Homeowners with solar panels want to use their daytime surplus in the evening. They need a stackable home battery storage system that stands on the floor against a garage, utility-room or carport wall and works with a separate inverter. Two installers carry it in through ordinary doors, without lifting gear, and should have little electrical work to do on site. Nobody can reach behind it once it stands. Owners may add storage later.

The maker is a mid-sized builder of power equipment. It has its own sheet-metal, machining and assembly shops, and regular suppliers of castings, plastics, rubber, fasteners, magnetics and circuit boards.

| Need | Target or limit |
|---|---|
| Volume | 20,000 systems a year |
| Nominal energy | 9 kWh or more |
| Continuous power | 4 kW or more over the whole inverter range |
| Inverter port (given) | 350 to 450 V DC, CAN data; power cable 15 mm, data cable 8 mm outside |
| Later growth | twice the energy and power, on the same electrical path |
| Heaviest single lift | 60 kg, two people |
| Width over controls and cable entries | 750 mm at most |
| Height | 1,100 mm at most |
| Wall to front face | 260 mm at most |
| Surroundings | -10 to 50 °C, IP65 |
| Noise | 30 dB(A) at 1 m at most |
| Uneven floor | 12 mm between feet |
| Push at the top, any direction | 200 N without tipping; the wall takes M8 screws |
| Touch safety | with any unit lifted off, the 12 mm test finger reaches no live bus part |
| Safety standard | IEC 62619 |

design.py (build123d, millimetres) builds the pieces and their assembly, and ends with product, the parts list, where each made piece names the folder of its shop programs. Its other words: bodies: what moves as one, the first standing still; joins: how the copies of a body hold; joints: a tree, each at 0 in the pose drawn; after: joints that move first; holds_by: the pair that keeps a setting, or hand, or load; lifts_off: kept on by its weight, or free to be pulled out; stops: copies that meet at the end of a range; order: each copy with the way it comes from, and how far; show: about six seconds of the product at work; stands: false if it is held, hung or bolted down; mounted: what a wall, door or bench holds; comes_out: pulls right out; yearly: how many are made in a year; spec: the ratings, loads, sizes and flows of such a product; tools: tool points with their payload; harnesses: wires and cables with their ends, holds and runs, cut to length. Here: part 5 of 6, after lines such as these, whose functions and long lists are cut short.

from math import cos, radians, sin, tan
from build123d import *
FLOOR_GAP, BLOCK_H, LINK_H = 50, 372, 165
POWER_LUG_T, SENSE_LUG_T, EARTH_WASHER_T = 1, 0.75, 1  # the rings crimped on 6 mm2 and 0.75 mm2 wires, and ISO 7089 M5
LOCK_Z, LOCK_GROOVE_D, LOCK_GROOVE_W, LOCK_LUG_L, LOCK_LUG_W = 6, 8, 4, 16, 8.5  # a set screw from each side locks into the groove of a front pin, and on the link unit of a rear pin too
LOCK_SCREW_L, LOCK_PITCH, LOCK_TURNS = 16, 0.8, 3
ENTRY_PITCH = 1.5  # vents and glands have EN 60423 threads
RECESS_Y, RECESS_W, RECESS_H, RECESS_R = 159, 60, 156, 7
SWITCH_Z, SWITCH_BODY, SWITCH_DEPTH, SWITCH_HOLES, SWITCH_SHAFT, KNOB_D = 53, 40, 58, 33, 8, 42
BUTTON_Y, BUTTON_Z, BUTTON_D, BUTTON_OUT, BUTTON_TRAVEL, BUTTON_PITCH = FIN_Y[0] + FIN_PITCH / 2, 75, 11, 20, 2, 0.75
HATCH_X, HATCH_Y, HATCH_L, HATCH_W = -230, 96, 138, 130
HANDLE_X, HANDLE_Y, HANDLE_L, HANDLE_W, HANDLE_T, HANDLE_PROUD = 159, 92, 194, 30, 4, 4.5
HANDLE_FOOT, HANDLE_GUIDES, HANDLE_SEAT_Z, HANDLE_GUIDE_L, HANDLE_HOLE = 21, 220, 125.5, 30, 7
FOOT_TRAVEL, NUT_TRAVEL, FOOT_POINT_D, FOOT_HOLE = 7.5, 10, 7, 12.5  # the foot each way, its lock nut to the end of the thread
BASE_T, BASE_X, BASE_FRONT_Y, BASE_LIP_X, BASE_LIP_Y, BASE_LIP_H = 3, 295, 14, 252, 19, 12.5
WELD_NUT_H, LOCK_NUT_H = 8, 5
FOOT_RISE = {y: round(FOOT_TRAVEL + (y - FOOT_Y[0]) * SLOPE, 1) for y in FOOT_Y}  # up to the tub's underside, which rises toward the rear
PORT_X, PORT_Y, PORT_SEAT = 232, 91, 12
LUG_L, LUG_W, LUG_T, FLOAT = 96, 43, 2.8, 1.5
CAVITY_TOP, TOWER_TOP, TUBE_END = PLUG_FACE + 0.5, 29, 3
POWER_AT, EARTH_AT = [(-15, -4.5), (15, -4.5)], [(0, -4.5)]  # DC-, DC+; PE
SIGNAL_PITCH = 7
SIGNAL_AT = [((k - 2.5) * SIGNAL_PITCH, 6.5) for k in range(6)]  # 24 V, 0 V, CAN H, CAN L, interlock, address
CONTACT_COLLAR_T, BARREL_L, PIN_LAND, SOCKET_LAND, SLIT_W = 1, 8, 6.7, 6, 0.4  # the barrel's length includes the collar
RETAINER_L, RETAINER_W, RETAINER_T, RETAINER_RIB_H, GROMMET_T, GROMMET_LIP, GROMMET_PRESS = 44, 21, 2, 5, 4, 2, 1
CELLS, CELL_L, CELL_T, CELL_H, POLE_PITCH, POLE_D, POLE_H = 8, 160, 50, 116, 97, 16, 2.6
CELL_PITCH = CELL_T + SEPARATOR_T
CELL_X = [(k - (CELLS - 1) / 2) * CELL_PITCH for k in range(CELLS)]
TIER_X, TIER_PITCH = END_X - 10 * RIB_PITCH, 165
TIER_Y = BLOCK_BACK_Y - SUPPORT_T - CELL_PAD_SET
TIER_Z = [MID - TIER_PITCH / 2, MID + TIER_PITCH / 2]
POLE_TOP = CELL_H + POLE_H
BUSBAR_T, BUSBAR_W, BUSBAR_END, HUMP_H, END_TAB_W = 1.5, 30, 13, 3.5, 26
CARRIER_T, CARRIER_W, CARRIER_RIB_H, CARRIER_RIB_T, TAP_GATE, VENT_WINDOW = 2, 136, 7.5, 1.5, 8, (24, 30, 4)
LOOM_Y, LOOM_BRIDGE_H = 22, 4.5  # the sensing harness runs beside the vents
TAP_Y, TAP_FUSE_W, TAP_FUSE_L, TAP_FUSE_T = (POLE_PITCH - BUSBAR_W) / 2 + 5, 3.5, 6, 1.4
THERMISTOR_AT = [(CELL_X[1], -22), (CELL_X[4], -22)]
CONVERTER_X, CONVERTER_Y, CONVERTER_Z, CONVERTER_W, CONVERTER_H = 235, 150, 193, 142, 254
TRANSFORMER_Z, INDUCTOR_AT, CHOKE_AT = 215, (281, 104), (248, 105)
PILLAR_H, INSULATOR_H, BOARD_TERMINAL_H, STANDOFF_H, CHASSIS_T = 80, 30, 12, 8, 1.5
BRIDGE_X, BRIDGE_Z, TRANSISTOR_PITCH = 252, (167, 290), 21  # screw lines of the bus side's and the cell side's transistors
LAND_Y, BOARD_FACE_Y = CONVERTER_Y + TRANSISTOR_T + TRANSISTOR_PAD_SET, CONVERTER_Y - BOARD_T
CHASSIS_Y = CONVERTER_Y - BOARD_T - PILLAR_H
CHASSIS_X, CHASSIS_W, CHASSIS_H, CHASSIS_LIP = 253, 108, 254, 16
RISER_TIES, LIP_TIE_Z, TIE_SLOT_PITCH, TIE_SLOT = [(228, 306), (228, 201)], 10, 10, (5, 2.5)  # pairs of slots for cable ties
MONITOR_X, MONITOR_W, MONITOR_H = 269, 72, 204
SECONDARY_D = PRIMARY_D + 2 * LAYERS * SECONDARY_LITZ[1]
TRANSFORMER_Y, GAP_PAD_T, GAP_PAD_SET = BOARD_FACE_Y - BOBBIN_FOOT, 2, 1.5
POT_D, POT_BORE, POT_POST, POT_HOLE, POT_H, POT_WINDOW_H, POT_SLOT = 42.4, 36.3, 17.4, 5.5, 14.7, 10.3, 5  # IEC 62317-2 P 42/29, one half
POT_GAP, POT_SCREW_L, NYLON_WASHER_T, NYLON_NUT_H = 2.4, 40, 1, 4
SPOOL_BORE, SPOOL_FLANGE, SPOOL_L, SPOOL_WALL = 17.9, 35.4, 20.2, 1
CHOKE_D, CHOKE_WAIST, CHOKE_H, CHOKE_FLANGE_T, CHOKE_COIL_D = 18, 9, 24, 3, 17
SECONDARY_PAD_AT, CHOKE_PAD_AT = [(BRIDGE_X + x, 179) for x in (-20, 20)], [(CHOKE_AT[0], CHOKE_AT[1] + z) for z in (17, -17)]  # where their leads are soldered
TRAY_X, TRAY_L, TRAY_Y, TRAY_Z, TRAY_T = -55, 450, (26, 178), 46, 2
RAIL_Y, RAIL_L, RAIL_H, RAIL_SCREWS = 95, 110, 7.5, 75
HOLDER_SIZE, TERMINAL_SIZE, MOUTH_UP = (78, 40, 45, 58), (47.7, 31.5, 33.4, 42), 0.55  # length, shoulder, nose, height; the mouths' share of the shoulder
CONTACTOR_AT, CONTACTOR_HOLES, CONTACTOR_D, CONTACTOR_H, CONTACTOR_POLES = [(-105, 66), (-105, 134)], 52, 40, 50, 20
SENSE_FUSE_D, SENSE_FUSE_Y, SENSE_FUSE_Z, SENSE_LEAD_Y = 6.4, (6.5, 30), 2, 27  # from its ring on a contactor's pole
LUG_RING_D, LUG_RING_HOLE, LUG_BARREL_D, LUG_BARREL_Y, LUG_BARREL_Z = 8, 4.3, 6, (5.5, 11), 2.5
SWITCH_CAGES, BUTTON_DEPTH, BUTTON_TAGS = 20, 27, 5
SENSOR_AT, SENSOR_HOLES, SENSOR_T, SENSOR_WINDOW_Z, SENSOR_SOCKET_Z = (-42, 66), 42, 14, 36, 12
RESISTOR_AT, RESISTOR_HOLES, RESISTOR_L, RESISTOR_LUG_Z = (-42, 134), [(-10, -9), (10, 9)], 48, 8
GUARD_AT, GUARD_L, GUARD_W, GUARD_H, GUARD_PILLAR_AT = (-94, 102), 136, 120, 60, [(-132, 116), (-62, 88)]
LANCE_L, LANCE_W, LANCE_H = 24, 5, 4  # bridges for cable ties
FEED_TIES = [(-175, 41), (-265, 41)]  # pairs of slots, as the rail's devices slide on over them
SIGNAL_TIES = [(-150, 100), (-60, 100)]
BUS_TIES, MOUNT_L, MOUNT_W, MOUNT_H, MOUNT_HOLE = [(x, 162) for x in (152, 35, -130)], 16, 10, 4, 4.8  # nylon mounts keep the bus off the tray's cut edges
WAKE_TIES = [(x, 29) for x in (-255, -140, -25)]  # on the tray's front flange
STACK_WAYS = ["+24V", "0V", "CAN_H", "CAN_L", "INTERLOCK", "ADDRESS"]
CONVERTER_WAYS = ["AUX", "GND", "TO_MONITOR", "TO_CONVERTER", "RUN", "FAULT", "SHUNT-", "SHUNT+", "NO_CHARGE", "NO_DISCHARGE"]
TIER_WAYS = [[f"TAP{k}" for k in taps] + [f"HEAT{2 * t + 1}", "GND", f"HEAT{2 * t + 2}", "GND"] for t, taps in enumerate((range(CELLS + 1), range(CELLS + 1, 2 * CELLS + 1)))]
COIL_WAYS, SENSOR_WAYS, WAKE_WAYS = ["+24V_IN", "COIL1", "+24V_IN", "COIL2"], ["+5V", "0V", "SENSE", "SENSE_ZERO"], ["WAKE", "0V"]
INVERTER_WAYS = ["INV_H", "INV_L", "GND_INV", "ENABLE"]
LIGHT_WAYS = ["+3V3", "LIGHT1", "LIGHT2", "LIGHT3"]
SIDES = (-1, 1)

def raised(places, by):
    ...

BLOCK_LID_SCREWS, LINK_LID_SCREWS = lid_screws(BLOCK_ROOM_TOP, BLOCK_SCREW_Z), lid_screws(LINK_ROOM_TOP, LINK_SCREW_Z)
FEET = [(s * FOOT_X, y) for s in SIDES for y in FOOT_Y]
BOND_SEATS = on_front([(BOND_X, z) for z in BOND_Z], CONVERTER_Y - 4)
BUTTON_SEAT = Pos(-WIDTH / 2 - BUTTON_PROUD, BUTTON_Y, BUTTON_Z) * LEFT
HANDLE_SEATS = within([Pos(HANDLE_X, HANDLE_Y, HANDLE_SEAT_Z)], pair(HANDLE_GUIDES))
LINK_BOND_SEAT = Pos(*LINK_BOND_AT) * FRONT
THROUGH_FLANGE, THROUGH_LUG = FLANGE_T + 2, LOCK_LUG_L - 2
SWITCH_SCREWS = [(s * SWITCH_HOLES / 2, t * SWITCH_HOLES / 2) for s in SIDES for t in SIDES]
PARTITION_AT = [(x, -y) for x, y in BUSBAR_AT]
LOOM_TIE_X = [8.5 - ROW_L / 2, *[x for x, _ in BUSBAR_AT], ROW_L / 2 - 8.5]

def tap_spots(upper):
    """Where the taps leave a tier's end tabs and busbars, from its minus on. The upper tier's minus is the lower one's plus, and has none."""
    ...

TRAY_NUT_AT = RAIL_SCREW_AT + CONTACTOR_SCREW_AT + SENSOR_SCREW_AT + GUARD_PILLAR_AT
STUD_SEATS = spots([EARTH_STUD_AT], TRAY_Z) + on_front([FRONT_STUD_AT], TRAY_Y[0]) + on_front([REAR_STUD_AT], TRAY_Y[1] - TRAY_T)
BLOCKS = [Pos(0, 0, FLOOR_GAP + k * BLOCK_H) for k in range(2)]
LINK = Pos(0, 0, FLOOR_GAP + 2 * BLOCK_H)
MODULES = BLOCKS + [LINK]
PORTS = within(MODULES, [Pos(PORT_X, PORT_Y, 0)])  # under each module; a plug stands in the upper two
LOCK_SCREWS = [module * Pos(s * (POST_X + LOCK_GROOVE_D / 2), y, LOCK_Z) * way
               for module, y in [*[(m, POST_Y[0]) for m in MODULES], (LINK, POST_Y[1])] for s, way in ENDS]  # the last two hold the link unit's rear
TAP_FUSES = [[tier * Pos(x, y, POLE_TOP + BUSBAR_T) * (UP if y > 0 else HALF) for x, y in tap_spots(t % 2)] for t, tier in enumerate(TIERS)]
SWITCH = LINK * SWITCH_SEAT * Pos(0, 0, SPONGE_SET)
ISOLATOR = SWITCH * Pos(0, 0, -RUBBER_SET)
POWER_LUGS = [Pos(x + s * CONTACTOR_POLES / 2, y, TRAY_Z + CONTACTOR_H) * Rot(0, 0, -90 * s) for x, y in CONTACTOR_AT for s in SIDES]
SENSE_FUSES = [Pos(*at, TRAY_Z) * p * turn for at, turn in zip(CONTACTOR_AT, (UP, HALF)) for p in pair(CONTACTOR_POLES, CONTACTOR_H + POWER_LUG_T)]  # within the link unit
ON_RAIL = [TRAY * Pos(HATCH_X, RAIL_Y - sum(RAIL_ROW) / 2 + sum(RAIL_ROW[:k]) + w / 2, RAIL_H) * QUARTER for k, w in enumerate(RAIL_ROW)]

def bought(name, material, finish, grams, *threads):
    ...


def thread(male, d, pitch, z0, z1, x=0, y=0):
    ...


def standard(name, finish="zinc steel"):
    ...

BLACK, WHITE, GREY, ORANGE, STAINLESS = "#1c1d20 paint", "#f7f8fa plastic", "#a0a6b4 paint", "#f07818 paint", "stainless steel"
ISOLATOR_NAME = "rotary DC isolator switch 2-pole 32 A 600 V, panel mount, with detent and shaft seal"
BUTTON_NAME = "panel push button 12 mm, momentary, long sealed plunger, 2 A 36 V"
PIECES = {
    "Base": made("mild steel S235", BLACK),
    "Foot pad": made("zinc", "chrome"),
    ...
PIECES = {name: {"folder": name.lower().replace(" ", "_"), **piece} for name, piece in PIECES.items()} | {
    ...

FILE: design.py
    "Bus transistor": bought("silicon carbide MOSFET 900 V 65 milliohm, TO-247, 4 W lost", "epoxy and copper", "black plastic", 6),
    "Board terminal": bought("board screw terminal M6, 13 x 13, 150 A", "brass", "tin", 13, thread(False, 6, 1, BOARD_TERMINAL_H, 0)),
    **{name: bought(f"male-female hexagon standoff M4 x {high} + 8, 7 across flats, brass", "brass", "nickel", grams, thread(True, 4, 0.7, 0, -8), thread(False, 4, 0.7, high, high - 10))
       for name, high, grams in (("Pillar", PILLAR_H, 28), ("Guard pillar", GUARD_H, 21))},
    "Earth spring washer": bought("spring lock washer M5, DIN 127 B, 5.1 x 9.2 x 1.2", "zinc steel", "zinc steel", 0.4),
    "Contactor spring washer": bought("spring lock washer M4, DIN 127 B, 4.1 x 7.6 x 0.9", "zinc steel", "zinc steel", 0.2),
    "Tie mount": bought(f"push-in nylon cable tie mount for a {MOUNT_HOLE} hole", "PA6", "white plastic", 0.7),
    "Power gland plug": bought("nylon sealing plug 15 for a cable gland", "PA6", "black plastic", 4.5),
    "Data gland plug": bought("nylon sealing plug 8 for a cable gland", "PA6", "black plastic", 1.4),
    "Inductor screw": bought(f"nylon pan head screw M5 x {POT_SCREW_L}, DIN 34812", "PA6", "white plastic", 1.1, thread(True, 5, 0.8, 0, -POT_SCREW_L)),  # metal would heat in the air gap
    "Inductor nut": bought("nylon hexagon nut M5, DIN 34814", "PA6", "white plastic", 0.2, thread(False, 5, 0.8, 0, NYLON_NUT_H)),
    "Inductor washer": standard("NYLON M5", "white plastic"),
    "Extinguisher": bought("aerosol fire extinguisher module 10 g, self-acting at 170 C", "stainless steel 304", "#c0281e paint", 85),
    "Insulator": bought("busbar insulator 30 high M6", "BMC with brass inserts", "red plastic", 33.4, thread(False, 6, 1, INSULATOR_H, INSULATOR_H - 10.5), thread(False, 6, 1, 0, 10.5)),
    "Block fuse": bought("ceramic DC fuse 100 A 150 V, 20 kA, bolted tags at 63.5", "ceramic and copper", "white plastic", 70),
    "Conical washer": bought("conical spring washer M6, DIN 6796, drawn flat", "spring steel", "zinc steel", 1.4),
    "Transistor washer": bought("conical spring washer M3, DIN 6796, drawn flat", "spring steel", "zinc steel", 0.14),  # keeps the pressure as the pad settles
    "Isolator": bought(ISOLATOR_NAME, "PA6-GF30 V0", "dark grey plastic", 150, *[thread(False, 3, 0.5, 0, -9, x, y) for x, y in SWITCH_SCREWS]),
    "Isolator knob": bought(ISOLATOR_NAME, "PA6", "#b4b9c6 plastic", 12),
    "Wake switch": bought(BUTTON_NAME, "PA6", "black plastic", 7, thread(True, 12, BUTTON_PITCH, 0, -16)),
    "Wake button": bought(BUTTON_NAME, "PA6", "black plastic", 2),
    "Power gland": bought("cable gland M25 x 1.5, cable 9 to 17 mm, nylon, IP68", "PA6", "black plastic", 20, thread(True, 25, ENTRY_PITCH, 0, -9)),
    "Data gland": bought("cable gland M20 x 1.5, cable 7 to 13 mm, nylon, IP68", "PA6", "black plastic", 12, thread(True, 20, ENTRY_PITCH, 0, -9)),
    "DIN rail": bought("DIN rail 35 x 7.5, slotted, EN 60715, 110 long", "zinc steel", "zinc steel", 36),
    "End stop": bought("screw end stop clamp for 35 mm rail", "PA6-GF30 V0", "grey plastic", 9),
    "Bus fuse holder": bought("rail fuse holder 10 x 38 with DC fuse 32 A 1000 V, 10 kA", "PA6-GF30 V0", "white plastic", 65),
    "Signal terminal": bought("feed-through screw terminal for 35 mm rail, 2.5 mm2, 24 A 800 V", "PA6-GF30 V0", "light grey plastic", 7.3),
    "Power terminal": bought("feed-through screw terminal for 35 mm rail, 10 mm2, 57 A 800 V", "PA6-GF30 V0", "light grey plastic", 14.3),
    "Earth terminal": bought("rail earth terminal 10 mm2", "PA6-GF30 V0", "#8fb52a plastic", 25),
    "Contactor": bought("sealed DC contactor 50 A 750 V, coil 24 V 2 W", "PA6-GF30 V0", "black plastic", 130, *[thread(False, 4, 0.7, CONTACTOR_H, CONTACTOR_H - 9, s * CONTACTOR_POLES / 2) for s in SIDES]),
    "Current sensor": bought("Hall current sensor 50 A, 5 V, window 11", "PBT-GF30 V0", "blue plastic", 30),
    "Precharge resistor": bought("aluminium-housed resistor 100 ohm, size 25, pulse duty", "aluminium", "gold", 16),
    "Lock nut": standard("ISO4035 M10"),
    "Stop ring": standard("DIN6799 6", STAINLESS),
    "Clinch nut M4": standard("CLINCH M4"),
    "Clinch nut M3": standard("CLINCH M3"),
    "Standoff": standard("STANDOFF M3x8"),
    "Earth stud": standard("STUD M5x12"),
    "Earth washer": standard("ISO7089 M5"),
    "Earth nut": standard("ISO4032 M5"),
    "Earth screw": standard("ISO7045 M5x12"),
    "Terminal bolt": standard("ISO4017 M6x14"),
    "Insulator bolt": standard("ISO4017 M6x10"),
    "Tier bolt": standard("ISO4762 M6x140"),
    "Tier guard screw": standard("TAPPING 4.2x9.5"),
    "Tier washer": standard("ISO7089 M6"),
    "Board screw": standard("ISO7045 M3x6"),
    "Light board screw": standard("ISO7045 M3x5"),
    "Transistor screw": standard("ISO7045 M3x16"),
    "Resistor screw": standard("ISO7045 M3x8"),
    **{name: standard("ISO7045 M4x10") for name in ("Core screw", "Tray screw", "Contactor terminal screw")},
    **{name: standard("ISO7045 M4x8") for name in ("Converter screw", "Pillar screw", "Extinguisher screw", "Gear screw", "Guard screw")},
    "Bracket bolt": standard("ISO4017 M8x16", STAINLESS),
    "Bracket washer": standard("ISO7089 M8", STAINLESS),
    "Grip screw": standard("ISO10642 M4x12", STAINLESS),
    "Hatch screw": standard("ISO10642 M4x10", STAINLESS),
    "Isolator screw": standard("ISO7045 M3x8", STAINLESS),
    **{name: bought(f"self-sealing button head screw M4 x {length}, O-ring in a groove under its head, A2", "stainless steel 304", STAINLESS, grams, thread(True, 4, 0.7, 0, -length))
       for name, length, grams in (("Receptacle screw", 12, 1.7), ("Switch plate screw", 8, 1.3))},  # their holes lead into the tub
    **{name: standard("ISO7380 M4x8", STAINLESS) for name in ("Lid screw", "Top plate screw")},
}


def named(piece, k, count=1, skip=0):
    """The k-th set of count copies of a piece."""
    return [f"{piece}-{skip + k * count + i + 1}" for i in range(count)]


def one(piece, k=0):
    return f"{piece}-{k + 1}"


def put(names, way=None, travel=30, **more):
    return {"put": [names] if isinstance(names, str) else names, **({"from": way, "travel": travel} if way else {}), **more}


def joined(names, to, how):
    return [[name, to, how] for name in names]


ABOVE, BELOW, AHEAD, BEHIND, FROM_RIGHT, FROM_LEFT = [0, 0, 1], [0, 0, -1], [0, -1, 0], [0, 1, 0], [1, 0, 0], [-1, 0, 0]


def taps(t):
    """A tier's tap fuses, each with the tab or busbar that it lies on."""
    first, last = named("End tab", t, 2)
    return dict(zip(named("Tap fuse", 0, len(TAP_FUSES[t]), sum(map(len, TAP_FUSES[:t]))), [last, *named("Cell busbar", t, CELLS - 1)[::-1], first][t % 2:]))


def tier_joins(t):
    cells, poles, plates, holders = named("Cell", t, CELLS), named("Cell poles", t, CELLS), named("End plate", t, 2), named("Terminal holder", t, 2)
    ends = (0, CELLS - 1)
    return [  # separators, pads and sheets are adhesive-backed; busbars and tabs are laser welded
        *[[name, cells[i + j], "glue"] for i, name in enumerate(named("Separator", t, CELLS - 1)) for j in (0, 1)],
        *[[name, cells[i], "glue"] for name, i in zip(named("End pad", t, 2), ends)],
        *[[name, cells[i], "glue"] for name in named("Side sheet", t, 2) for i in ends],
        *[[name, plate, "clamp"] for name in named("Strap", t, 2) for plate in plates],  # by the straps' tension, not by screws
        *[[splice, strap, "weld"] for splice, strap in zip(named("Strap splice", t, 2), named("Strap", t, 2))],
        *[[name, holder, "press"] for name, holder in zip(named("Terminal nut", t, 2), holders)],
        *[[fuse, bar, "weld"] for fuse, bar in taps(t).items()],
        *[[name, poles[i + j], "weld"] for i, name in enumerate(named("Cell busbar", t, CELLS - 1)) for j in (0, 1)],
        *[[name, poles[i], "weld"] for name, i in zip(named("End tab", t, 2), ends)],
        *[[name, cells[CELL_X.index(x)], "glue"] for name, (x, _) in zip(named("Thermistor", t, 2), THERMISTOR_AT)],
        *[[strip, rail, "glue"] for strip, rail in zip(named("Keeper pad", t, 2), named("Keeper rail", t, 2))],
        *joined(named("Cell pad", t, 2), one("Tier support", t), "glue")]


def tier_group(t):
    first, last = (FROM_RIGHT, FROM_LEFT) if t % 2 else (FROM_LEFT, FROM_RIGHT)
    cells = [[*unit] for unit in zip(named("Cell", t, CELLS), named("Cell poles", t, CELLS))]
    steps = [put(cells[0])]
    for separator, cell in zip(named("Separator", t, CELLS - 1), cells[1:]):
        steps += [put(separator, last), put(cell, last)]
    steps += [put(name, way) for piece in ("End pad", "End plate") for name, way in zip(named(piece, t, 2), (first, last))]
    steps += [put(name, way) for name, way in zip(named("Side sheet", t, 2), (ABOVE, BELOW) if t % 2 else (BELOW, ABOVE))]
    for k in (2 * t, 2 * t + 1):
        steps += [{"group": f"strap {k + 1}", "steps": [put(one("Strap", k)), put(one("Strap splice", k), last)]}, put(f"@strap {k + 1}", AHEAD, 120)]
    steps += [put(named(piece, t, count), AHEAD) for piece, count in (("Terminal holder", 2), ("Terminal nut", 2), ("Busbar carrier", 1), ("Cell busbar", CELLS - 1), ("End tab", 2), ("Thermistor", 2))]
    return {"group": f"tier {t + 1}", "steps": [*steps, put(list(taps(t)), AHEAD)]}


def pins(m):
    return named("Power pin", m, 2) + named("Earth pin", m) + named("Signal pin", m, 6)


def sockets(k):
    return named("Power socket", k, 3) + named("Signal socket", k, 6)


def plug_retainer(k):
    return one("Contact retainer", len(PORTS) + k)


def receptacle_group(m):
    """The wires are led through the retainer and soldered into the pins' open cups; only then is the body pressed over them."""
    return {"group": f"receptacle {m + 1}", "steps": [
        put(one("Contact retainer", m)), put(pins(m), BELOW), put(named("Pin cap", m, 2), BELOW), put(one("Receptacle", m), BELOW), put(one("Receptacle gasket", m), ABOVE, 40)]}


def plug_group(k):
    """Likewise; the grommet, which waits further down the wires, is then pushed home."""
    return {"group": f"plug {k + 1}", "steps": [put(plug_retainer(k)), put(sockets(k), ABOVE), put(one("Plug", k), ABOVE, 40), put(one("Plug grommet", k), BELOW)]}


def locked(m):
    return [put(name, way, 60) for name, way in zip(named("Lock screw", m, 2), (FROM_LEFT, FROM_RIGHT))]


def transistors(k):
    return named("Transistor", k, 4) + named("Bus transistor", k, 4)


def block_joins(k):
    housing, board, bracket, bobbin = one("Block housing", k), one("Converter board", k), one("Monitor bracket", k), one("Bobbin", k)
    return [
        *joined([*sockets(k), one("Plug grommet", k)], one("Plug", k), "press"),
        [plug_retainer(k), one("Plug", k), "weld"],  # ultrasonic
        *joined([one("Stack seal", k), one("Transformer pad", k), *named("Transistor pad", k, 2)], housing, "glue"),
        [one("Flame shield", k), one("Block lid", k), "glue"],
        [one("Block cover", k), housing, "snap"],
        *joined(transistors(k) + named("Board terminal", k, 2) + named("Winding tab", k, 2), board, "solder"),
        *joined(named("Winding tab", k, 2), one("Primary winding", k), "solder"),
        *joined([bobbin, one("Pot core", 2 * k), one("Choke core", 2 * k)], board, "glue"),
        [one("Primary winding", k), bobbin, "glue"],
        [one("Secondary winding", k), one("Primary winding", k), "glue"],
        [*named("Core half", k, 2), "glue"],
        *joined([bobbin, *named("Core pad", k, 2)], one("Core half", 2 * k), "glue"),
        *joined([one("Pot core", 2 * k + 1), one("Spool", k)], one("Pot core", 2 * k), "glue"),
        [one("Inductor winding", k), one("Spool", k), "glue"],
        [*named("Choke core", k, 2), "glue"],
        *joined(named("Choke core", k, 2), one("Choke winding", k), "glue"),  # varnished on its core
        *joined(named("Standoff", k, 6) + named("Clinch nut M4", k, 2), bracket, "press")]  # self-clinching


def block_groups(k):
    n = k + 1
    washers, bolts, halves, keepers = named("Conical washer", k, 8), named("Terminal bolt", k, 8), named("Core half", k, 2), range(4 * k, 4 * n)
    return [
        tier_group(2 * k), tier_group(2 * k + 1), receptacle_group(k), plug_group(k),
        *[{"group": f"keeper {i + 1}", "steps": [put(one("Keeper rail", i)), put(one("Keeper pad", i), BEHIND)]} for i in keepers],
        {"group": f"transformer {n}", "steps": [
            put(one("Bobbin", k)), put(one("Primary winding", k), in_place="wound"), put(named("Winding tab", k, 2), BEHIND),
            put(one("Secondary winding", k), in_place="wound"), put(halves[0], ABOVE), put(halves[1], BELOW)]},
        {"group": f"spool {n}", "steps": [put(one("Spool", k)), put(one("Inductor winding", k), in_place="wound")]},
        {"group": f"inductor {n}", "steps": [put(one("Pot core", 2 * k)), put(f"@spool {n}", AHEAD), put(one("Pot core", 2 * k + 1), AHEAD)]},
        {"group": f"choke {n}", "steps": [put(one("Choke core", 2 * k)), put(one("Choke core", 2 * k + 1), AHEAD), put(one("Choke winding", k), in_place="wound")]},
        {"group": f"converter {n}", "steps": [
            put(one("Converter board", k)), put(transistors(k), BEHIND), put(named("Board terminal", k, 2), AHEAD), put(f"@transformer {n}", AHEAD), put(f"@choke {n}", AHEAD, 60),
            put(f"@inductor {n}", AHEAD, 60), put(one("Inductor screw", k), BEHIND, 60), *[put(names, AHEAD) for names in (one("Inductor washer", k), one("Inductor nut", k), named("Core pad", k, 2))]]},
        {"group": f"monitor {n}", "steps": [
            put(one("Monitor bracket", k)), put(named("Standoff", k, 6) + named("Clinch nut M4", k, 2), BEHIND),
            put(named("Insulator", k, 2), AHEAD), put(named("Insulator bolt", k, 2), BEHIND),
            put(one("Extinguisher", k), AHEAD, 40), put(named("Extinguisher screw", k, 2), AHEAD, 40),
            put(one("Monitor board", k), AHEAD, 40), put(named("Board screw", k, 6), AHEAD, 40)]},
        {"group": f"lid {n}", "steps": [put(one("Block lid", k)), put(one("Flame shield", k), BEHIND)]},
        {"group": f"block {n}", "steps": [
            put(one("Block housing", k)),
            put(named("Grip rail", k, 2), BELOW), put(named("Grip screw", k, 4), BELOW, 40),
            put([*named("Locating pin", n, 3), one("Guide pin", n)], ABOVE), put(one("Relief valve", k), BEHIND, 50),
            put(f"@receptacle {n}", BELOW, 50), put(named("Receptacle screw", k, 2), BELOW),
            put(f"@plug {n}", ABOVE, 40), put(named("Plug shoulder screw", k, 2), ABOVE, 50), put(one("Stack seal", k), ABOVE, 40),
            *[put(names, AHEAD, 180) for names in (
                named("Earth washer", k, 2), named("Transistor pad", k, 2), one("Transformer pad", k), f"@converter {n}", named("Converter screw", k, 2),
                named("Core clamp", k, 2), named("Core screw", k, 2), named("Pillar", k, 4), named("Transistor sleeve", k, 4), named("Transistor washer", k, 8), named("Transistor screw", k, 8),
                named("Earth spring washer", k, 2), named("Earth screw", k, 2),
                named("Tier support", k, 2), named("Cell pad", k, 4), f"@tier {2 * k + 1}", f"@tier {2 * k + 2}",
                named("Keeper spacer", k, 8), *[f"@keeper {i + 1}" for i in keepers], named("Tier washer", k, 8), named("Tier bolt", k, 8),
                f"@monitor {n}", named("Pillar screw", k, 4), one("Block fuse", k), [one("Link bar", k), *named("Output bar", k, 2)], washers[:2] + washers[4:], bolts[:2] + bolts[4:],
                one("Tier link", k), washers[2:4], bolts[2:4])],  # the bar between the tiers goes on last, with the converter's cell switch open and the monitor still unplugged
            *[put(names, AHEAD) for names in (
                *[names for t in (2 * k, 2 * k + 1) for names in (one("Tier guard", t), named("Tier guard screw", t, len(PARTITION_AT)))],
                one("Block gasket", k), f"@lid {n}", named("Lid screw", k, len(BLOCK_LID_SCREWS)), one("Block cover", k))]]}]


TRAY_HARDWARE = named("Clinch nut M4", 0, len(TRAY_NUT_AT), 4) + named("Clinch nut M3", 0, 2) + named("Standoff", 2, 6) + ["Earth stud-1"]
LID_HARDWARE, TIE_MOUNTS, FLANGE_STUDS = named("Blind standoff", 0, 2), named("Tie mount", 0, len(BUS_TIES)), named("Earth stud", 0, 2, 1)
RAIL_DEVICES = ["End stop-1", *named("Bus fuse holder", 0, 2), *named("Signal terminal", 0, 4), *named("Power terminal", 0, 2), "Earth terminal-1", "End stop-2"]
LINK_GROUPS = [
    receptacle_group(2),
    {"group": "gear tray", "steps": [
        put("Gear tray-1"), put(TRAY_HARDWARE, BELOW, 50), put(FLANGE_STUDS, BEHIND, 15), *[put(name, AHEAD) for name in ("Earth washer-7", "Earth spring washer-7", "Earth nut-3")],
        *[put(names, ABOVE, 80) for names in (
            ["DIN rail-1", "Contactor-1", "Contactor-2", "Current sensor-1", "Precharge resistor-1", *TIE_MOUNTS],
            named("Gear screw", 0, len(TRAY_NUT_AT) - len(GUARD_PILLAR_AT)) + named("Resistor screw", 0, 2), named("Guard pillar", 0, 2),
            "Earth washer-5", "Control board-1", named("Board screw", 2, 6), named("Power lug", 0, 4))],
        *[put(name, AHEAD, 130) for name in RAIL_DEVICES[::-1]],  # the tray is then wired on the bench
        *[put(names, ABOVE, 80) for names in (
            named("Sense fuse", 0, 4), named("Contactor spring washer", 0, 4), named("Contactor terminal screw", 0, 4), "Earth spring washer-5", "Earth nut-1", "Contactor guard-1", named("Guard screw", 0, 2))]]},
    {"group": "isolator", "steps": [put("Switch plate-1"), put(["Switch gasket-1", "Isolator gasket-1"], FROM_LEFT), put("Isolator-1", FROM_LEFT), put(named("Isolator screw", 0, 4), FROM_RIGHT), put("Isolator knob-1", FROM_RIGHT)]},
    {"group": "link lid", "steps": [
        put("Link lid-1"), put(LID_HARDWARE, AHEAD), put(named("Light pipe", 0, 3), BEHIND), put("Light board-1", BEHIND), put(named("Light board screw", 0, 2), BEHIND)]},
    {"group": "link", "steps": [
        put("Link housing-1"), put("@receptacle 3", BELOW, 50), put(named("Receptacle screw", 2, 2), BELOW),
        put(["Wake switch-1", "Wake button-1"], FROM_LEFT, 40), put(["Power gland-1", "Data gland-1", "Pressure vent-1"], FROM_LEFT, 50), put(["Power gland plug-1", "Data gland plug-1"], FROM_LEFT),
        put("@gear tray", AHEAD, 180), put(named("Tray screw", 0, 3), AHEAD, 190), *[put(name, AHEAD) for name in ("Earth washer-6", "Earth spring washer-6", "Earth nut-2")],
        *[put(name, AHEAD, 180) for name in ("Earth washer-8", "Earth spring washer-8", "Earth screw-5")],
        put("@isolator", FROM_RIGHT, 80), put(named("Switch plate screw", 0, 2), FROM_RIGHT),
        put("Top plate-1", ABOVE, 60), put(named("Top plate screw", 0, 3), AHEAD), put(named("Top plate screw", 1, 3), BEHIND),
        put("Handle-1", ABOVE, 50), put(named("Handle shoulder screw", 0, 2), ABOVE, 60),
        put("Hatch gasket-1", ABOVE), put("Hatch-1", ABOVE), put(named("Hatch screw", 0, 3), ABOVE),
        *[put(names, AHEAD) for names in ("Link gasket-1", "@link lid", named("Lid screw", 0, len(LINK_LID_SCREWS), 2 * len(BLOCK_LID_SCREWS)), "Link cover-1")]]}]


def members(groups):
    return [name for group in groups for step in group["steps"] for name in step.get("put") or members([step]) if name[0] != "@"]


def point(place):
    return [round(v, 3) for v in place.position]


# ---- Wiring. Places count within the module; a number in a run is a free length.
POLES, BUS_AMPS, SENSE_WIRE = ["DC-", "DC+"], 25, "0.75 mm2 600 V"
POWER_WIRE = {net: [f"6 mm2 600 V flex {colour}", amps] for net, colour, amps in (("DC-", "black", BUS_AMPS), ("DC+", "red", BUS_AMPS), ("PE", "green-yellow", 0))}
COLOURS = ["red", "black", "yellow", "green", "white", "blue", "brown", "grey", "orange", "violet"]
BARREL_Z = {"receptacle": TOWER_TOP + BARREL_L, "plug": BLOCK_H + TUBE_END - BARREL_L}
LOOM_Z = CELL_H + CARRIER_T + LOOM_BRIDGE_H + 3


def end(on, by, at, out, **more):
    return {"on": on, "by": by, "at": at, "out": out, **more}


def header(board, ref, **more):
    return {"board": board, "ref": ref, **more}


def tie(on, at, along=FROM_RIGHT):
    return {"tie": on, "at": at, "along": along}


def harness(name, module, after, ends, holds, runs, wires):
    def placed(item):
        if isinstance(item, dict):
            return {key: placed(value) for key, value in item.items()}
        return point(module * Pos(item)) if isinstance(item, tuple) else [*map(placed, item)] if isinstance(item, list) else item

    return placed({"name": name, "after": after, "ends": ends, "holds": holds, "runs": runs, "wires": wires})


def pigtail(name, m, half, after, ends, holds, runs, wires):
    """Wires that are soldered to their contacts first, and come into the tub on the stack connector; their far ends and ties are closed later."""
    ends = {key: item if item.get("by") == "solder" or not after else {**item, "after": after} for key, item in ends.items()}
    holds = {key: {"after": after, **item} if "tie" in item else item for key, item in holds.items()}
    return harness(f"{name} of {half} {m + 1}", MODULES[m], (pins if half == "receptacle" else sockets)(m)[0], ends, holds, runs, wires)


def power_ends(m, half):
    """The cups of a stack connector's three large contacts."""
    contacts, way = (pins(m), ABOVE) if half == "receptacle" else (sockets(m), BELOW)
    return {net: end(on, "solder", (PORT_X + x, PORT_Y + y, BARREL_Z[half]), way) for net, on, (x, y) in zip([*POLES, "PE"], contacts, POWER_AT + EARTH_AT)}


def gripped(m, half, cups):
    """Holds in a plug's grommet, and the start of each run from these cups."""
    if half == "receptacle":
        return {}, {name: [name] for name in cups}
    z = BLOCK_H - PORT_SEAT + GROMMET_T / 2
    return ({f"{name} grip": {"by": one("Plug grommet", m), "at": (*cup["at"][:2], z), "along": BELOW, "after": one("Plug grommet", m)} for name, cup in cups.items()},
            {name: [name, 4, f"{name} grip"] for name in cups})


def power_lead(name, net, m, half, after, far, *way):
    cup = {"cup": power_ends(m, half)[net]}
    holds, starts = gripped(m, half, cup)
    return pigtail(name, m, half, after, {**cup, "far": far}, holds, [[*starts["cup"], *way, "far"]], [[net, "cup.1", "far.1", *POWER_WIRE[net]]])


def signal_lead(m, half, after, board, ref, *way, **holds):
    """The six signal contacts of a stack connector, to a board. Behind a plug they are gathered once they have left its grommet."""
    nets, y, z = STACK_WAYS[:-1] + ["ADDRESS_ON" if ref == "J3" else "ADDRESS"], PORT_Y + SIGNAL_AT[0][1], BARREL_Z[half]
    if half == "receptacle":
        cups, tails = {"stack": end(pins(m)[5], "solder", (PORT_X, y, z), ABOVE, row=FROM_RIGHT, pitch=SIGNAL_PITCH)}, []
        sources = [f"stack.{k + 1}" for k in range(len(nets))]
    else:
        cups = {f"cup{k + 1}": end(on, "solder", (PORT_X + x, y, z), BELOW) for k, (on, (x, _)) in enumerate(zip(named("Signal socket", m, 6), SIGNAL_AT))}
        grips, starts = gripped(m, half, cups)
        holds |= grips | {"stack": {"at": (PORT_X, y + 2, BLOCK_H - PORT_SEAT - 22), "along": BELOW}}
        sources, tails = [f"{cup}.1" for cup in cups], [[*start, length, "stack"] for start, length in zip(starts.values(), (32, 28, 26, 26, 28, 32))]
    return pigtail("Signals", m, half, after, {**cups, "board": header(board, ref)}, holds, [*tails, {"via": ["stack", *way, "board"], "cover": "twisted"}],
                   [[net, source, f"board.{k + 1}", f"0.5 mm2 {colour}", 0.5 if k < 2 else 0.05] for k, (net, source, colour) in enumerate(zip(nets, sources, COLOURS))])


def tier_harness(t):
    """A tap from the fuse on each busbar, and two thermistors, gathered along the carrier's bridges toward the monitor.
    They are plugged in once all bars are bolted and the converter lead is in, the lower tier first: so no input of the monitor is ever reversed."""
    k, upper = divmod(t, 2)
    s, nets = 1 - 2 * upper, TIER_WAYS[upper]  # the upper tier is turned half round

    def at(x, y, z):
        return TIER_X + s * x, TIER_Y - z, TIER_Z[upper] + s * y

    def tie_after(x):
        return f"tie{min(range(len(ties)), key=lambda i: abs(ties[i] - x - s * CELL_PITCH / 2))}"

    ties, fuses = LOOM_TIE_X[::s][1:], taps(t)
    plugged = one("Tier guard screw", 2 * k * len(PARTITION_AT)) if upper else one("Tier guard", t)
    ends, wires = {"board": header(one("Monitor board", k), f"J{upper + 1}", after=plugged)}, []
    way = [144, (190, 15, 252), (232, 16, 256)] if upper else [150, (190, 24, 126), (235, 22, 126)]
    runs = [[*[item for i in range(len(ties) - 1) for item in (f"tie{i}", abs(ties[i + 1] - ties[i]) + 0.5)], f"tie{len(ties) - 1}"],
            {"via": [f"tie{len(ties) - 1}", *way, "board"], "cover": "braid"}]
    for i, (name, (x, y)) in enumerate(zip(fuses, tap_spots(upper))):
        ends[f"tap{i}"] = end(name, "lead", at(x, y, POLE_TOP + BUSBAR_T + TAP_FUSE_T / 2), BELOW if s * y > 0 else ABOVE)
        runs.append([f"tap{i}", 65 if y < 0 else 27 if x == s * CELL_X[-1] else 35, tie_after(x)])
        wires.append([nets[i], f"tap{i}.1", f"board.{i + 1}", "AWG24 white", 0.1])
    for i, (name, (x, y)) in enumerate(zip(named("Thermistor", t, 2), THERMISTOR_AT)):
        pin = len(fuses) + 2 * i
        ends[f"heat{i}"] = end(name, "lead", at(x - 4 * s, y, CELL_H + 3), AHEAD, pitch=1.2, row=FROM_RIGHT)
        runs.append([f"heat{i}", 74, at(x + 8 * s, y, LOOM_Z + 2), at(x + 19 * s, y + 12, LOOM_Z + 2), at(x + 19 * s, LOOM_Y - 10, LOOM_Z + 2), tie_after(x)])
        wires += [[nets[pin + j], f"heat{i}.{j + 1}", f"board.{pin + j + 1}", "AWG26 black", 0.001] for j in range(2)]
    return harness(f"Taps of tier {t + 1}", BLOCKS[k], one("Pillar screw", 4 * k), ends, {f"tie{i}": tie(one("Busbar carrier", t), at(x, LOOM_Y, LOOM_Z)) for i, x in enumerate(ties)}, runs, wires)


def block_harnesses(k):
    n, block, converter, monitor, bracket = k + 1, BLOCKS[k], one("Converter board", k), one("Monitor board", k), one("Monitor bracket", k)
    early, late = one("Transistor screw", 8 * k), one("Pillar screw", 4 * k)
    earth = [end(one("Earth washer", 2 * k + i), "ring M5", tuple(seat.position), FROM_RIGHT, row=AHEAD) for i, seat in enumerate(raised(BOND_SEATS, EARTH_WASHER_T))]
    risers = {name: {**tie(bracket, (x, CHASSIS_Y + 5.5, z), ABOVE), "after": late} for name, (x, z) in zip(("pair", "riser"), RISER_TIES)}
    low_lip, top_lip = (tie(bracket, (MONITOR_X, CHASSIS_Y - LIP_TIE_Z, CONVERTER_Z + s * (CHASSIS_H / 2 + 3)), AHEAD) for s in SIDES)

    def bus(half, ref, length, *way, **holds):
        cups = {net: power_ends(k, half)[net] for net in POLES}
        grips, starts = gripped(k, half, cups)
        return pigtail("Bus", k, half, early, {**cups, "board": header(converter, ref, out=AHEAD)}, holds | grips,
                       [[*starts[net], length, "pair"] for net in POLES] + [["pair", *way, "board"]],
                       [[net, f"{net}.1", f"board.{i + 1}", *POWER_WIRE[net]] for i, net in enumerate(POLES)])

    def single(name, after, net, wire, amps, start, finish, *way):
        return harness(f"{name} {n}", block, after, {"a": start, "b": finish}, {}, [["a", *way, "b"]], [[net, "a.1", "b.1", wire, amps]])

    return [
        tier_harness(2 * k), tier_harness(2 * k + 1),
        bus("receptacle", "J7", 48, 32, pair={"at": (231, 100, 78), "along": [0, 1, 1]}),
        bus("plug", "J8", 63, 106, "riser", 130, (229, 85, 130), **risers),
        power_lead("Earth", "PE", k, "receptacle", early, earth[0], 135, (226, 76, 62), (202, 84, 58), (202, 125, 42)),
        power_lead("Earth", "PE", k, "plug", early, earth[1], 113, (230, 92, 330), (220, 115, 322), (205, 138, 330)),
        signal_lead(k, "receptacle", late, monitor, "J3", 85, (250, 102, 60), "lip", 80, (269, 24, 80), lip=low_lip),
        signal_lead(k, "plug", late, monitor, "J4", 75, (245, 98, 328), "lip", 80, (269, 24, 306), lip=top_lip),
        harness(f"Converter lead {n}", block, late, {"converter": header(converter, "J9"), "monitor": header(monitor, "J5", after=one("Terminal bolt", 8 * k + 2))}, {},
                [{"via": ["converter", 115, (180, 80, 197), (200, 55, 195), "monitor"], "cover": "braid"}],
                [[net, f"converter.{i + 1}", f"monitor.{i + 1}", f"AWG24 {colour}", 0.2 if i < 2 else 0.01] for i, (net, colour) in enumerate(zip(CONVERTER_WAYS, COLOURS))]),
        *[single(f"Secondary {job}", f"@transformer {n}", net, "2.5 mm2 PTFE yellow", 8.4,
                 end(one("Secondary winding", k), "lead", (BRIDGE_X + s * SECONDARY_D / 4, TRANSFORMER_Y - SECONDARY_D / 2 * cos(radians(30)), TRANSFORMER_Z - 12), [s, -2, 0]),
                 header(converter, ref, out=AHEAD), 80, (x, 96, z + 12))
          for job, net, ref, s, (x, z) in zip(("start", "finish"), ("COIL_A", "COIL_B"), ("J5", "J6"), SIDES, SECONDARY_PAD_AT)],
        *[single(f"Inductor {job}", f"@inductor {n}", net, "2.5 mm2 PTFE yellow", 8.4,
                 end(one("Inductor winding", k), "lead", (INDUCTOR_AT[0], BOARD_FACE_Y - POT_H - s * POT_SLOT / 2, INDUCTOR_AT[1] + SPOOL_FLANGE / 2 - 1), ABOVE),
                 header(converter, ref, out=AHEAD), length)
          for job, net, ref, s, length in zip(("start", "finish"), ("SEC_B", "COIL_B"), ("J12", "J13"), SIDES, (23, 31))],
        *[single(f"Choke {job}", f"@choke {n}", net, "1.5 mm2 PTFE yellow", 7.2,
                 end(one("Choke winding", k), "lead", (CHOKE_AT[0], BOARD_FACE_Y - CHOKE_H / 2, CHOKE_AT[1] - s * CHOKE_COIL_D / 2), [0, 0, -s]),
                 header(converter, ref, out=AHEAD), 16)
          for job, net, ref, s in zip(("start", "finish"), ("HV+", "FILTERED"), ("J10", "J11"), SIDES)]]


def clamp(name, side):
    """The mouth of a device on the rail, on its left (-1) or right (1)."""
    length, shoulder = HOLDER_SIZE[:2] if "fuse" in name else TERMINAL_SIZE[:2]
    return end(name, "ferrule", (HATCH_X + side * length / 2, ON_RAIL[RAIL_DEVICES.index(name)].position.Y, TRAY_Z + RAIL_H + MOUTH_UP * shoulder), [side, 0, 0])


def lug(k, side, out):
    """A ring under a contactor's screw: the bus comes in on the right (1), and leaves on the left (-1). A sense fuse's ring lies on it."""
    i = 2 * k + SIDES.index(side)
    return end(one("Contactor", k), "ring M4", tuple((POWER_LUGS[i] * Pos(0, LUG_BARREL_Y[1], LUG_BARREL_Z)).position), out, row=ABOVE, drawn=one("Power lug", i))


def link_power():
    """Receptacle, isolator, sensor, contactors, fuses and terminals. The installer's cable takes the terminals' left sides.
    The isolator's four leads have 65 to spare: it is wired, and drawn out for service, with its clamp screws outside the tub."""
    minus, plus, earth = POWER_WIRE.values()
    cages = {f"{job}{pole}": end("Isolator-1", "ferrule", (ISOLATOR.position.X - SWITCH_DEPTH, RECESS_Y + s * SWITCH_CAGES / 2, SWITCH_Z + t * SWITCH_CAGES / 2), FROM_LEFT)
             for pole, s in zip("+-", SIDES) for job, t in zip(("out", "in"), SIDES)}
    stud, front_stud, rear_stud, tub = (end(on, "ring M5", tuple(seat.position), out, row=axis) for on, seat, out, axis in zip(
        [*named("Earth stud", 0, 3), "Earth washer-8"], raised([*STUD_SEATS, LINK_BOND_SEAT], EARTH_WASHER_T), 2 * (FROM_LEFT, FROM_RIGHT), (ABOVE, AHEAD, AHEAD, AHEAD)))
    first, second, third = (tie(mount, (x, y, TRAY_Z + MOUNT_H + r)) for mount, (x, y), r in zip(TIE_MOUNTS, BUS_TIES, (5.5, 5.5, 3)))
    window = [(SENSOR_AT[0] + x, SENSOR_AT[1], TRAY_Z + SENSOR_WINDOW_Z) for x in (12, -10)]
    return [
        power_lead("Plus", "DC+", 2, "receptacle", None, cages["in+"], 140, (246, 90, 80), (234, 112, 90), (232, 140, 74)),
        power_lead("Minus", "DC-", 2, "receptacle", None, cages["in-"], 170, (217, 92, 80), (212, 130, 92), (222, 165, 72)),
        power_lead("Earth", "PE", 2, "receptacle", "Earth washer-6", front_stud, 135, (228, 78, 66), (210, 48, 62), (190, 26, 36)),
        harness("Bus to contactors", LINK, "End stop-1",
                {"plus": cages["out+"], "minus": cages["out-"], "k1": lug(0, 1, FROM_RIGHT), "k2": lug(1, 1, FROM_RIGHT)}, {"first": first, "second": second},
                [["plus", 175, (232, 138, 42), (208, 110, 48), (182, 140, 52), "first"], ["minus", 175, (228, 160, 44), (205, 122, 64), (180, 156, 60), "first"], ["first", 118, "second"],
                 {"via": ["second", 200, (-12, 150, 68), (-16, 72, 82), *window, "k1"], "dressed": True}, ["second", 140, (-30, 152, 80), "k2"]],
                [["BUS+", "plus.1", "k1.1", *plus], ["BUS-", "minus.1", "k2.1", *minus]]),
        harness("Earth to terminal", LINK, "End stop-1", {"stud": stud, "terminal": clamp("Earth terminal-1", 1)}, {"tie": third},
                [["stud", 51, "tie", 85, "terminal"]], [["PE", "stud.1", "terminal.1", *earth]]),
        harness("Earth of link housing", LINK, "Earth washer-7", {"stud": rear_stud, "tub": {**tub, "after": "Earth washer-8"}}, {}, [["stud", 74, "tub"]], [["PE", "stud.1", "tub.1", *earth]]),
        harness("Contactors to fuses", LINK, "End stop-1", {"k1": lug(0, -1, FROM_LEFT), "k2": lug(1, -1, FROM_LEFT), "f1": clamp("Bus fuse holder-1", -1), "f2": clamp("Bus fuse holder-2", -1)},
                {name: tie("Gear tray-1", (x, y, TRAY_Z + 5.5)) for name, (x, y) in zip(("first", "second"), FEED_TIES)},
                [["k1", 83, "first"], ["k2", 143, (-146, 112, 97), (-146, 62, 76), "first"], ["first", 93, "second"], ["second", 68, (-292, 48, 64), "f1"], ["second", 90, (-300, 58, 60), "f2"]],
                [["OUT+", "k1.1", "f1.1", *plus], ["OUT-", "k2.1", "f2.1", *minus]]),
        *[harness(f"{pole} fuse to terminal", LINK, "End stop-1", {"fuse": clamp(one("Bus fuse holder", k), 1), "terminal": clamp(one("Power terminal", 1 - k), 1)}, {},
                  [["fuse", length, "terminal"]], [[net, "fuse.1", "terminal.1", *wire]]) for k, (pole, net, wire, length) in enumerate((("Plus", "LINE+", plus, 105), ("Minus", "LINE-", minus, 69)))]]

def link_signals():
    tray, board, on_tray = "Gear tray-1", "Control board-1", "End stop-1"
    near_lug, far_lug = (end("Precharge resistor-1", "solder", (RESISTOR_AT[0], RESISTOR_AT[1] + s * (RESISTOR_L / 2 - 2), TRAY_Z + RESISTOR_LUG_Z + 1), ABOVE) for s in SIDES)
    coils = {f"k{k + 1}": end(one("Contactor", k), "lead", (x + 0.3 * CONTACTOR_D, y - s * 0.4 * CONTACTOR_D, TRAY_Z + 10), [3, -4 * s, 0], pitch=2, row=ABOVE) for k, (s, (x, y)) in enumerate(zip(SIDES, CONTACTOR_AT))}
    forks = {name: {"at": at, "along": FROM_LEFT} for name, at in (("a", (-20, 118, 96)), ("b", (-72, 101, 78)), ("c", (-98, 100, 74)))}
    fuses = {name: end(on, "lead", tuple((p * Pos(0, SENSE_LEAD_Y, SENSE_FUSE_Z - SENSE_FUSE_D / 2)).position), BELOW)
             for name, on, p in zip(("out1", "in1", "out2", "in2"), named("Sense fuse", 0, 4), SENSE_FUSES)}

    def straight(nets, size):
        return [[net, f"board.{k + 1}", f"far.{k + 1}", f"{size} {colour}", 0.02] for k, (net, colour) in enumerate(zip(nets, COLOURS))]

    return [
        signal_lead(2, "receptacle", "Tray screw-1", board, "J1", 140, (222, 102, 56), (190, 98, 62), (168, 86, 96)),
        harness("Sensing and precharge", LINK, "Sense fuse-1",
                {"board": header(board, "J2"), "near": near_lug, "far": far_lug, **fuses}, forks,
                [{"via": ["board", 50, "a", 61, "b", 27, "c"], "cover": "orange braid"}, ["a", 50, "near"], ["a", 68, "far"], ["b", 34, "in1"], ["b", 34, "in2"], ["c", 32, "out1"], ["c", 32, "out2"]],
                [[net, a, b, f"{SENSE_WIRE} {'black' if '-' in net else 'red'}", 0.1] for net, a, b in (
                    ("PRECHARGE", "board.1", "far.1"), ("OUT+", "near.1", "out1.1"), ("BUS+", "board.2", "in1.1"), ("OUT+", "board.3", "near.1"), ("OUT-", "board.4", "out2.1"), ("BUS-", "board.5", "in2.1"))]),
        harness("Coils and inverter lines", LINK, on_tray, {"coils": header(board, "J3"), "port": header(board, "J4"), **coils, **{f"t{k}": clamp(one("Signal terminal", k), 1) for k in range(4)}},
                {name: tie(tray, (x, y, TRAY_Z + LANCE_H + 3)) for name, (x, y) in zip(("left", "right"), SIGNAL_TIES)},
                [["coils", 120, (-6, 86, 88), (-4, 100, 66), "right"], {"via": ["port", 145, (22, 75, 80), (0, 102, 62), "right", 91, "left"], "cover": "twisted"}, ["k1", 41, "right"], ["k2", 41, "right"], *[["left", 60, f"t{k}"] for k in range(4)]],
                [*[[net, f"coils.{k + 1}", f"k{k // 2 + 1}.{k % 2 + 1}", f"AWG22 {COLOURS[k % 2]}", 0.1] for k, net in enumerate(COIL_WAYS)],
                 *[[net, f"port.{k + 1}", f"t{k}.1", f"AWG22 {COLOURS[k + 2]}", 0.05] for k, net in enumerate(INVERTER_WAYS)]]),
        harness("Sensor lead", LINK, on_tray, {"board": header(board, "J5"), "far": end("Current sensor-1", "JST XH 4", (SENSOR_AT[0] + SENSOR_T / 2, SENSOR_AT[1], TRAY_Z + SENSOR_SOCKET_Z), FROM_RIGHT, row=BEHIND)}, {},
                [["board", 45, "far"]], straight(SENSOR_WAYS, "AWG26")),
        harness("Wake lead", LINK, "Tray screw-1", {"board": header(board, "J6"), "far": end("Wake switch-1", "solder", (BUTTON_SEAT.position.X + BUTTON_DEPTH, BUTTON_Y, BUTTON_Z), FROM_RIGHT, pitch=BUTTON_TAGS, row=ABOVE)},
                {f"tie{k}": tie(tray, (x, TRAY_Y[0] - LANCE_H - 2, z)) for k, (x, z) in enumerate(WAKE_TIES)},
                [{"via": ["far", 75, "tie0", 116, "tie1", 116, "tie2", 85, (10, 20, 55), "board"], "cover": "twisted"}], straight(WAKE_WAYS, "AWG24")),
        harness("Light lead", LINK, "Link gasket-1", {"board": header(board, "J7"), "far": header("Light board-1", "J1")}, {}, [["board", 125, (55, 55, 90), "far"]], straight(LIGHT_WAYS, "AWG26"))]


# Lock screws that are backed off before a module lifts: joint, copy, place, the body it screws into, and its way out.
RELEASE = [(f"{job} lock {side}", one("Lock screw", 2 * m + i), LOCK_SCREWS[2 * m + i], body, way)
           for job, m, body in (("link", 2, "link"), ("link rear", 3, "link"), ("block", 1, "upper block")) for i, (side, way) in enumerate((("left", FROM_LEFT), ("right", FROM_RIGHT)))]
UNDONE = {name: 360 * LOCK_TURNS for name, *_ in RELEASE}
LINK_FREE = {name: turn for name, turn in UNDONE.items() if name.startswith("link")}
BLOCK_FREE = {name: turn for name, turn in UNDONE.items() if name not in LINK_FREE}
WALL_TIES = [named(piece, 0, 2) for piece in ("Wall bracket", "Bracket washer", "Bracket bolt")]
LIFT, BLOCK_LIFT, HANDLE_TRAVEL = 120, BLOCK_H + LOCK_Z, HANDLE_GUIDE_L - HANDLE_T
FOOT_OUT, NUT_BACK = (360 * mm / 1.5 for mm in (FOOT_TRAVEL, NUT_TRAVEL))
FOOT_IN = {y: round(360 * mm / 1.5) for y, mm in FOOT_RISE.items()}
SMALL_BODIES = {
    "isolator knob": ["Isolator knob-1"], "wake button": ["Wake button-1"], "handle": ["Handle-1"],
    **{plug: [one("Plug", k), plug_retainer(k), one("Plug grommet", k), *sockets(k)] for k, plug in enumerate(("lower plug", "upper plug"))},
    **{f"foot {k + 1}": [one(piece, k) for piece in ("Foot stud", "Foot pad", "Stop ring")] for k in range(4)},
    **{f"lock nut {k + 1}": [one("Lock nut", k)] for k in range(4)},
    **{name: [bolt] for name, bolt, *_ in RELEASE}}
MOVING = {name for names in SMALL_BODIES.values() for name in names}

# Supplies and what they reach:
#   51.2 V, 63 A in each block: cells, welded busbars, tier link, link bar, 100 A fuse and output bars to the converter's cell switch (one half for
#     charge, one for discharge) and bridge; from ahead of that switch through a 2 A fuse and the converter lead to the monitor board (17 taps, fused
#     on their busbars, and four thermistors), which switches itself off when the cells are empty and is woken by the interlock line.
#   400 V, 12.5 A bus (25 A with four blocks): each converter's filter, varistor, 10 A fuse and terminal blocks, stack contacts, isolator, current sensor,
#     contactors (a 2 A fuse on each pole for sensing; precharge fuse, relay and resistor across plus), 32 A fuses, power terminals, and the M25 gland to the inverter.
#     A 5 W module on the control board takes its standby supply from the inverter's side, so that an empty stack wakes and charges.
#   24 V, 0.25 A from each monitor board, switched and isolated, with CAN, interlock and address over the six signal contacts: the control board
#     (contactor coils, current sensor, wake button, light board, and by the signal terminals and M20 gland the inverter's CAN and enable).
#   Earth: earth terminal, the gear tray's three studs, the link's tub, leading stack contacts, and through each block's tub between its two earth screws.
product = {
    "name": "Stackable home battery, 10 kWh",
    "yearly": 20000,
    "pieces": PIECES,
    "bodies": {
        "base and lower block": ["Base-1"],
        "upper block": [name for name in members(block_groups(1)) if name not in MOVING] + sum(WALL_TIES, []),
        "link": [name for name in members(LINK_GROUPS) if name not in MOVING],
        **SMALL_BODIES},
    "joins": [
        *joined(named("Weld nut", 0, 4) + named("Pin weld nut", 0, 4), "Base-1", "weld"),  # projection welds
        *[[one(piece, k), one("Foot stud", k), how] for k in range(4) for piece, how in (("Foot pad", "press"), ("Stop ring", "snap"))],
        ["Connector cap-1", "Base-1", "glue"],
        *[join for t in range(4) for join in tier_joins(t)],
        *[join for k in range(2) for join in block_joins(k)],
        *[join for m in range(3) for join in joined(pins(m), one("Receptacle", m), "press")],
        *[[one("Contact retainer", m), one("Receptacle", m), "weld"] for m in range(3)],  # ultrasonic
        *[[cap, pin, "glue"] for cap, pin in zip(named("Pin cap", 0, 6), named("Power pin", 0, 6))],
        *joined(TRAY_HARDWARE + FLANGE_STUDS, "Gear tray-1", "press"),  # self-clinching, like the hardware of the link's lid
        *joined(TIE_MOUNTS, "Gear tray-1", "snap"),
        *[[f"{gland} plug-1", f"{gland}-1", "press"] for gland in ("Power gland", "Data gland")],  # the gland's nut closes its seal on the plug
        *joined(LID_HARDWARE, "Link lid-1", "press"),
        *joined(named("Light pipe", 0, 3), "Link lid-1", "glue"),
        *joined(named("End stop", 0, 2), "DIN rail-1", "clamp"),
        *[[one("Receptacle gasket", m), one("Receptacle", m), "glue"] for m in range(3)],
        ["Hatch gasket-1", "Link housing-1", "glue"],
        ["Switch gasket-1", "Switch plate-1", "glue"],
        ["Link cover-1", "Link housing-1", "snap"]],
    "joints": [
        {"name": "block lift", "type": "slide", "on": "base and lower block", "moves": "upper block", "at": point(PORTS[1]), "axis": ABOVE, "range": [0, BLOCK_LIFT], "comes_out": True, "lifts_off": True, "after": BLOCK_FREE},
        {"name": "link lift", "type": "slide", "on": "upper block", "moves": "link", "at": point(PORTS[2]), "axis": ABOVE, "range": [0, LIFT], "comes_out": True, "lifts_off": True, "after": LINK_FREE},
        {"name": "isolator", "type": "hinge", "on": "link", "moves": "isolator knob", "at": point(SWITCH), "axis": FROM_RIGHT, "range": [0, 90], "holds_by": ["Isolator-1", "Isolator knob-1"]},
        {"name": "wake", "type": "slide", "on": "link", "moves": "wake button", "at": point(LINK * BUTTON_SEAT), "axis": FROM_RIGHT, "range": [0, BUTTON_TRAVEL]},
        {"name": "handle", "type": "slide", "on": "link", "moves": "handle", "at": point(LINK * HANDLE_SEATS[0]), "axis": ABOVE, "range": [0, HANDLE_TRAVEL], "holds_by": "hand"},
        # a plug floats as far from front to rear as it does sideways
        *[{"name": f"{plug} float", "type": "slide", "on": body, "moves": plug, "at": point(port * Pos(0, 0, -PORT_SEAT)), "axis": FROM_RIGHT, "range": [-FLOAT, FLOAT], "after": after}
          for plug, body, port, after in (("lower plug", "base and lower block", PORTS[1], {**BLOCK_FREE, "block lift": BLOCK_LIFT}), ("upper plug", "upper block", PORTS[2], {**LINK_FREE, "link lift": LIFT}))],
        *[{"name": f"level {k + 1}", "type": "screw", "on": "base and lower block", "moves": f"foot {k + 1}", "at": [x, y, FLOOR_GAP - BASE_T], "axis": ABOVE, "pitch": 1.5,
           "range": [-FOOT_OUT, FOOT_IN[y]], "after": {f"lock {k + 1}": -NUT_BACK}, "holds_by": [one("Lock nut", k), one("Foot stud", k)]} for k, (x, y) in enumerate(FEET)],
        *[{"name": f"lock {k + 1}", "type": "screw", "on": f"foot {k + 1}", "moves": f"lock nut {k + 1}", "at": [x, y, FLOOR_GAP - BASE_T - WELD_NUT_H], "axis": ABOVE, "pitch": 1.5,
           "range": [-NUT_BACK, 0]} for k, (x, y) in enumerate(FEET)],
        *[{"name": name, "type": "screw", "on": body, "moves": name, "at": point(place), "axis": way, "pitch": LOCK_PITCH, "range": [0, 360 * THROUGH_LUG / LOCK_PITCH], "comes_out": True}
          for name, _, place, body, way in RELEASE]],
    "stops": [
        {"joint": "block lift", "at": 0, "between": ["Block housing-2", "Block housing-1"]},
        {"joint": "link lift", "at": 0, "between": ["Link housing-1", "Block housing-2"]},
        *[{"joint": f"level {k + 1}", "at": -FOOT_OUT, "between": [one("Stop ring", k), one("Weld nut", k)]} for k in range(4)],
        *[{"joint": f"level {k + 1}", "at": FOOT_IN[y], "between": [one("Foot stud", k), "Block housing-1"]} for k, (_, y) in enumerate(FEET)],
        {"joint": "wake", "at": BUTTON_TRAVEL, "between": ["Wake button-1", "Wake switch-1"]},
        {"joint": "handle", "at": 0, "between": ["Handle-1", "Link housing-1"]},
        {"joint": "handle", "at": HANDLE_TRAVEL, "between": ["Handle-1", "Handle shoulder screw-1"]},
        *[{"joint": f"{plug} float", "at": s * FLOAT, "between": [one("Plug", k), one("Plug shoulder screw", 2 * k)]} for k, plug in enumerate(("lower plug", "upper plug")) for s in SIDES]],
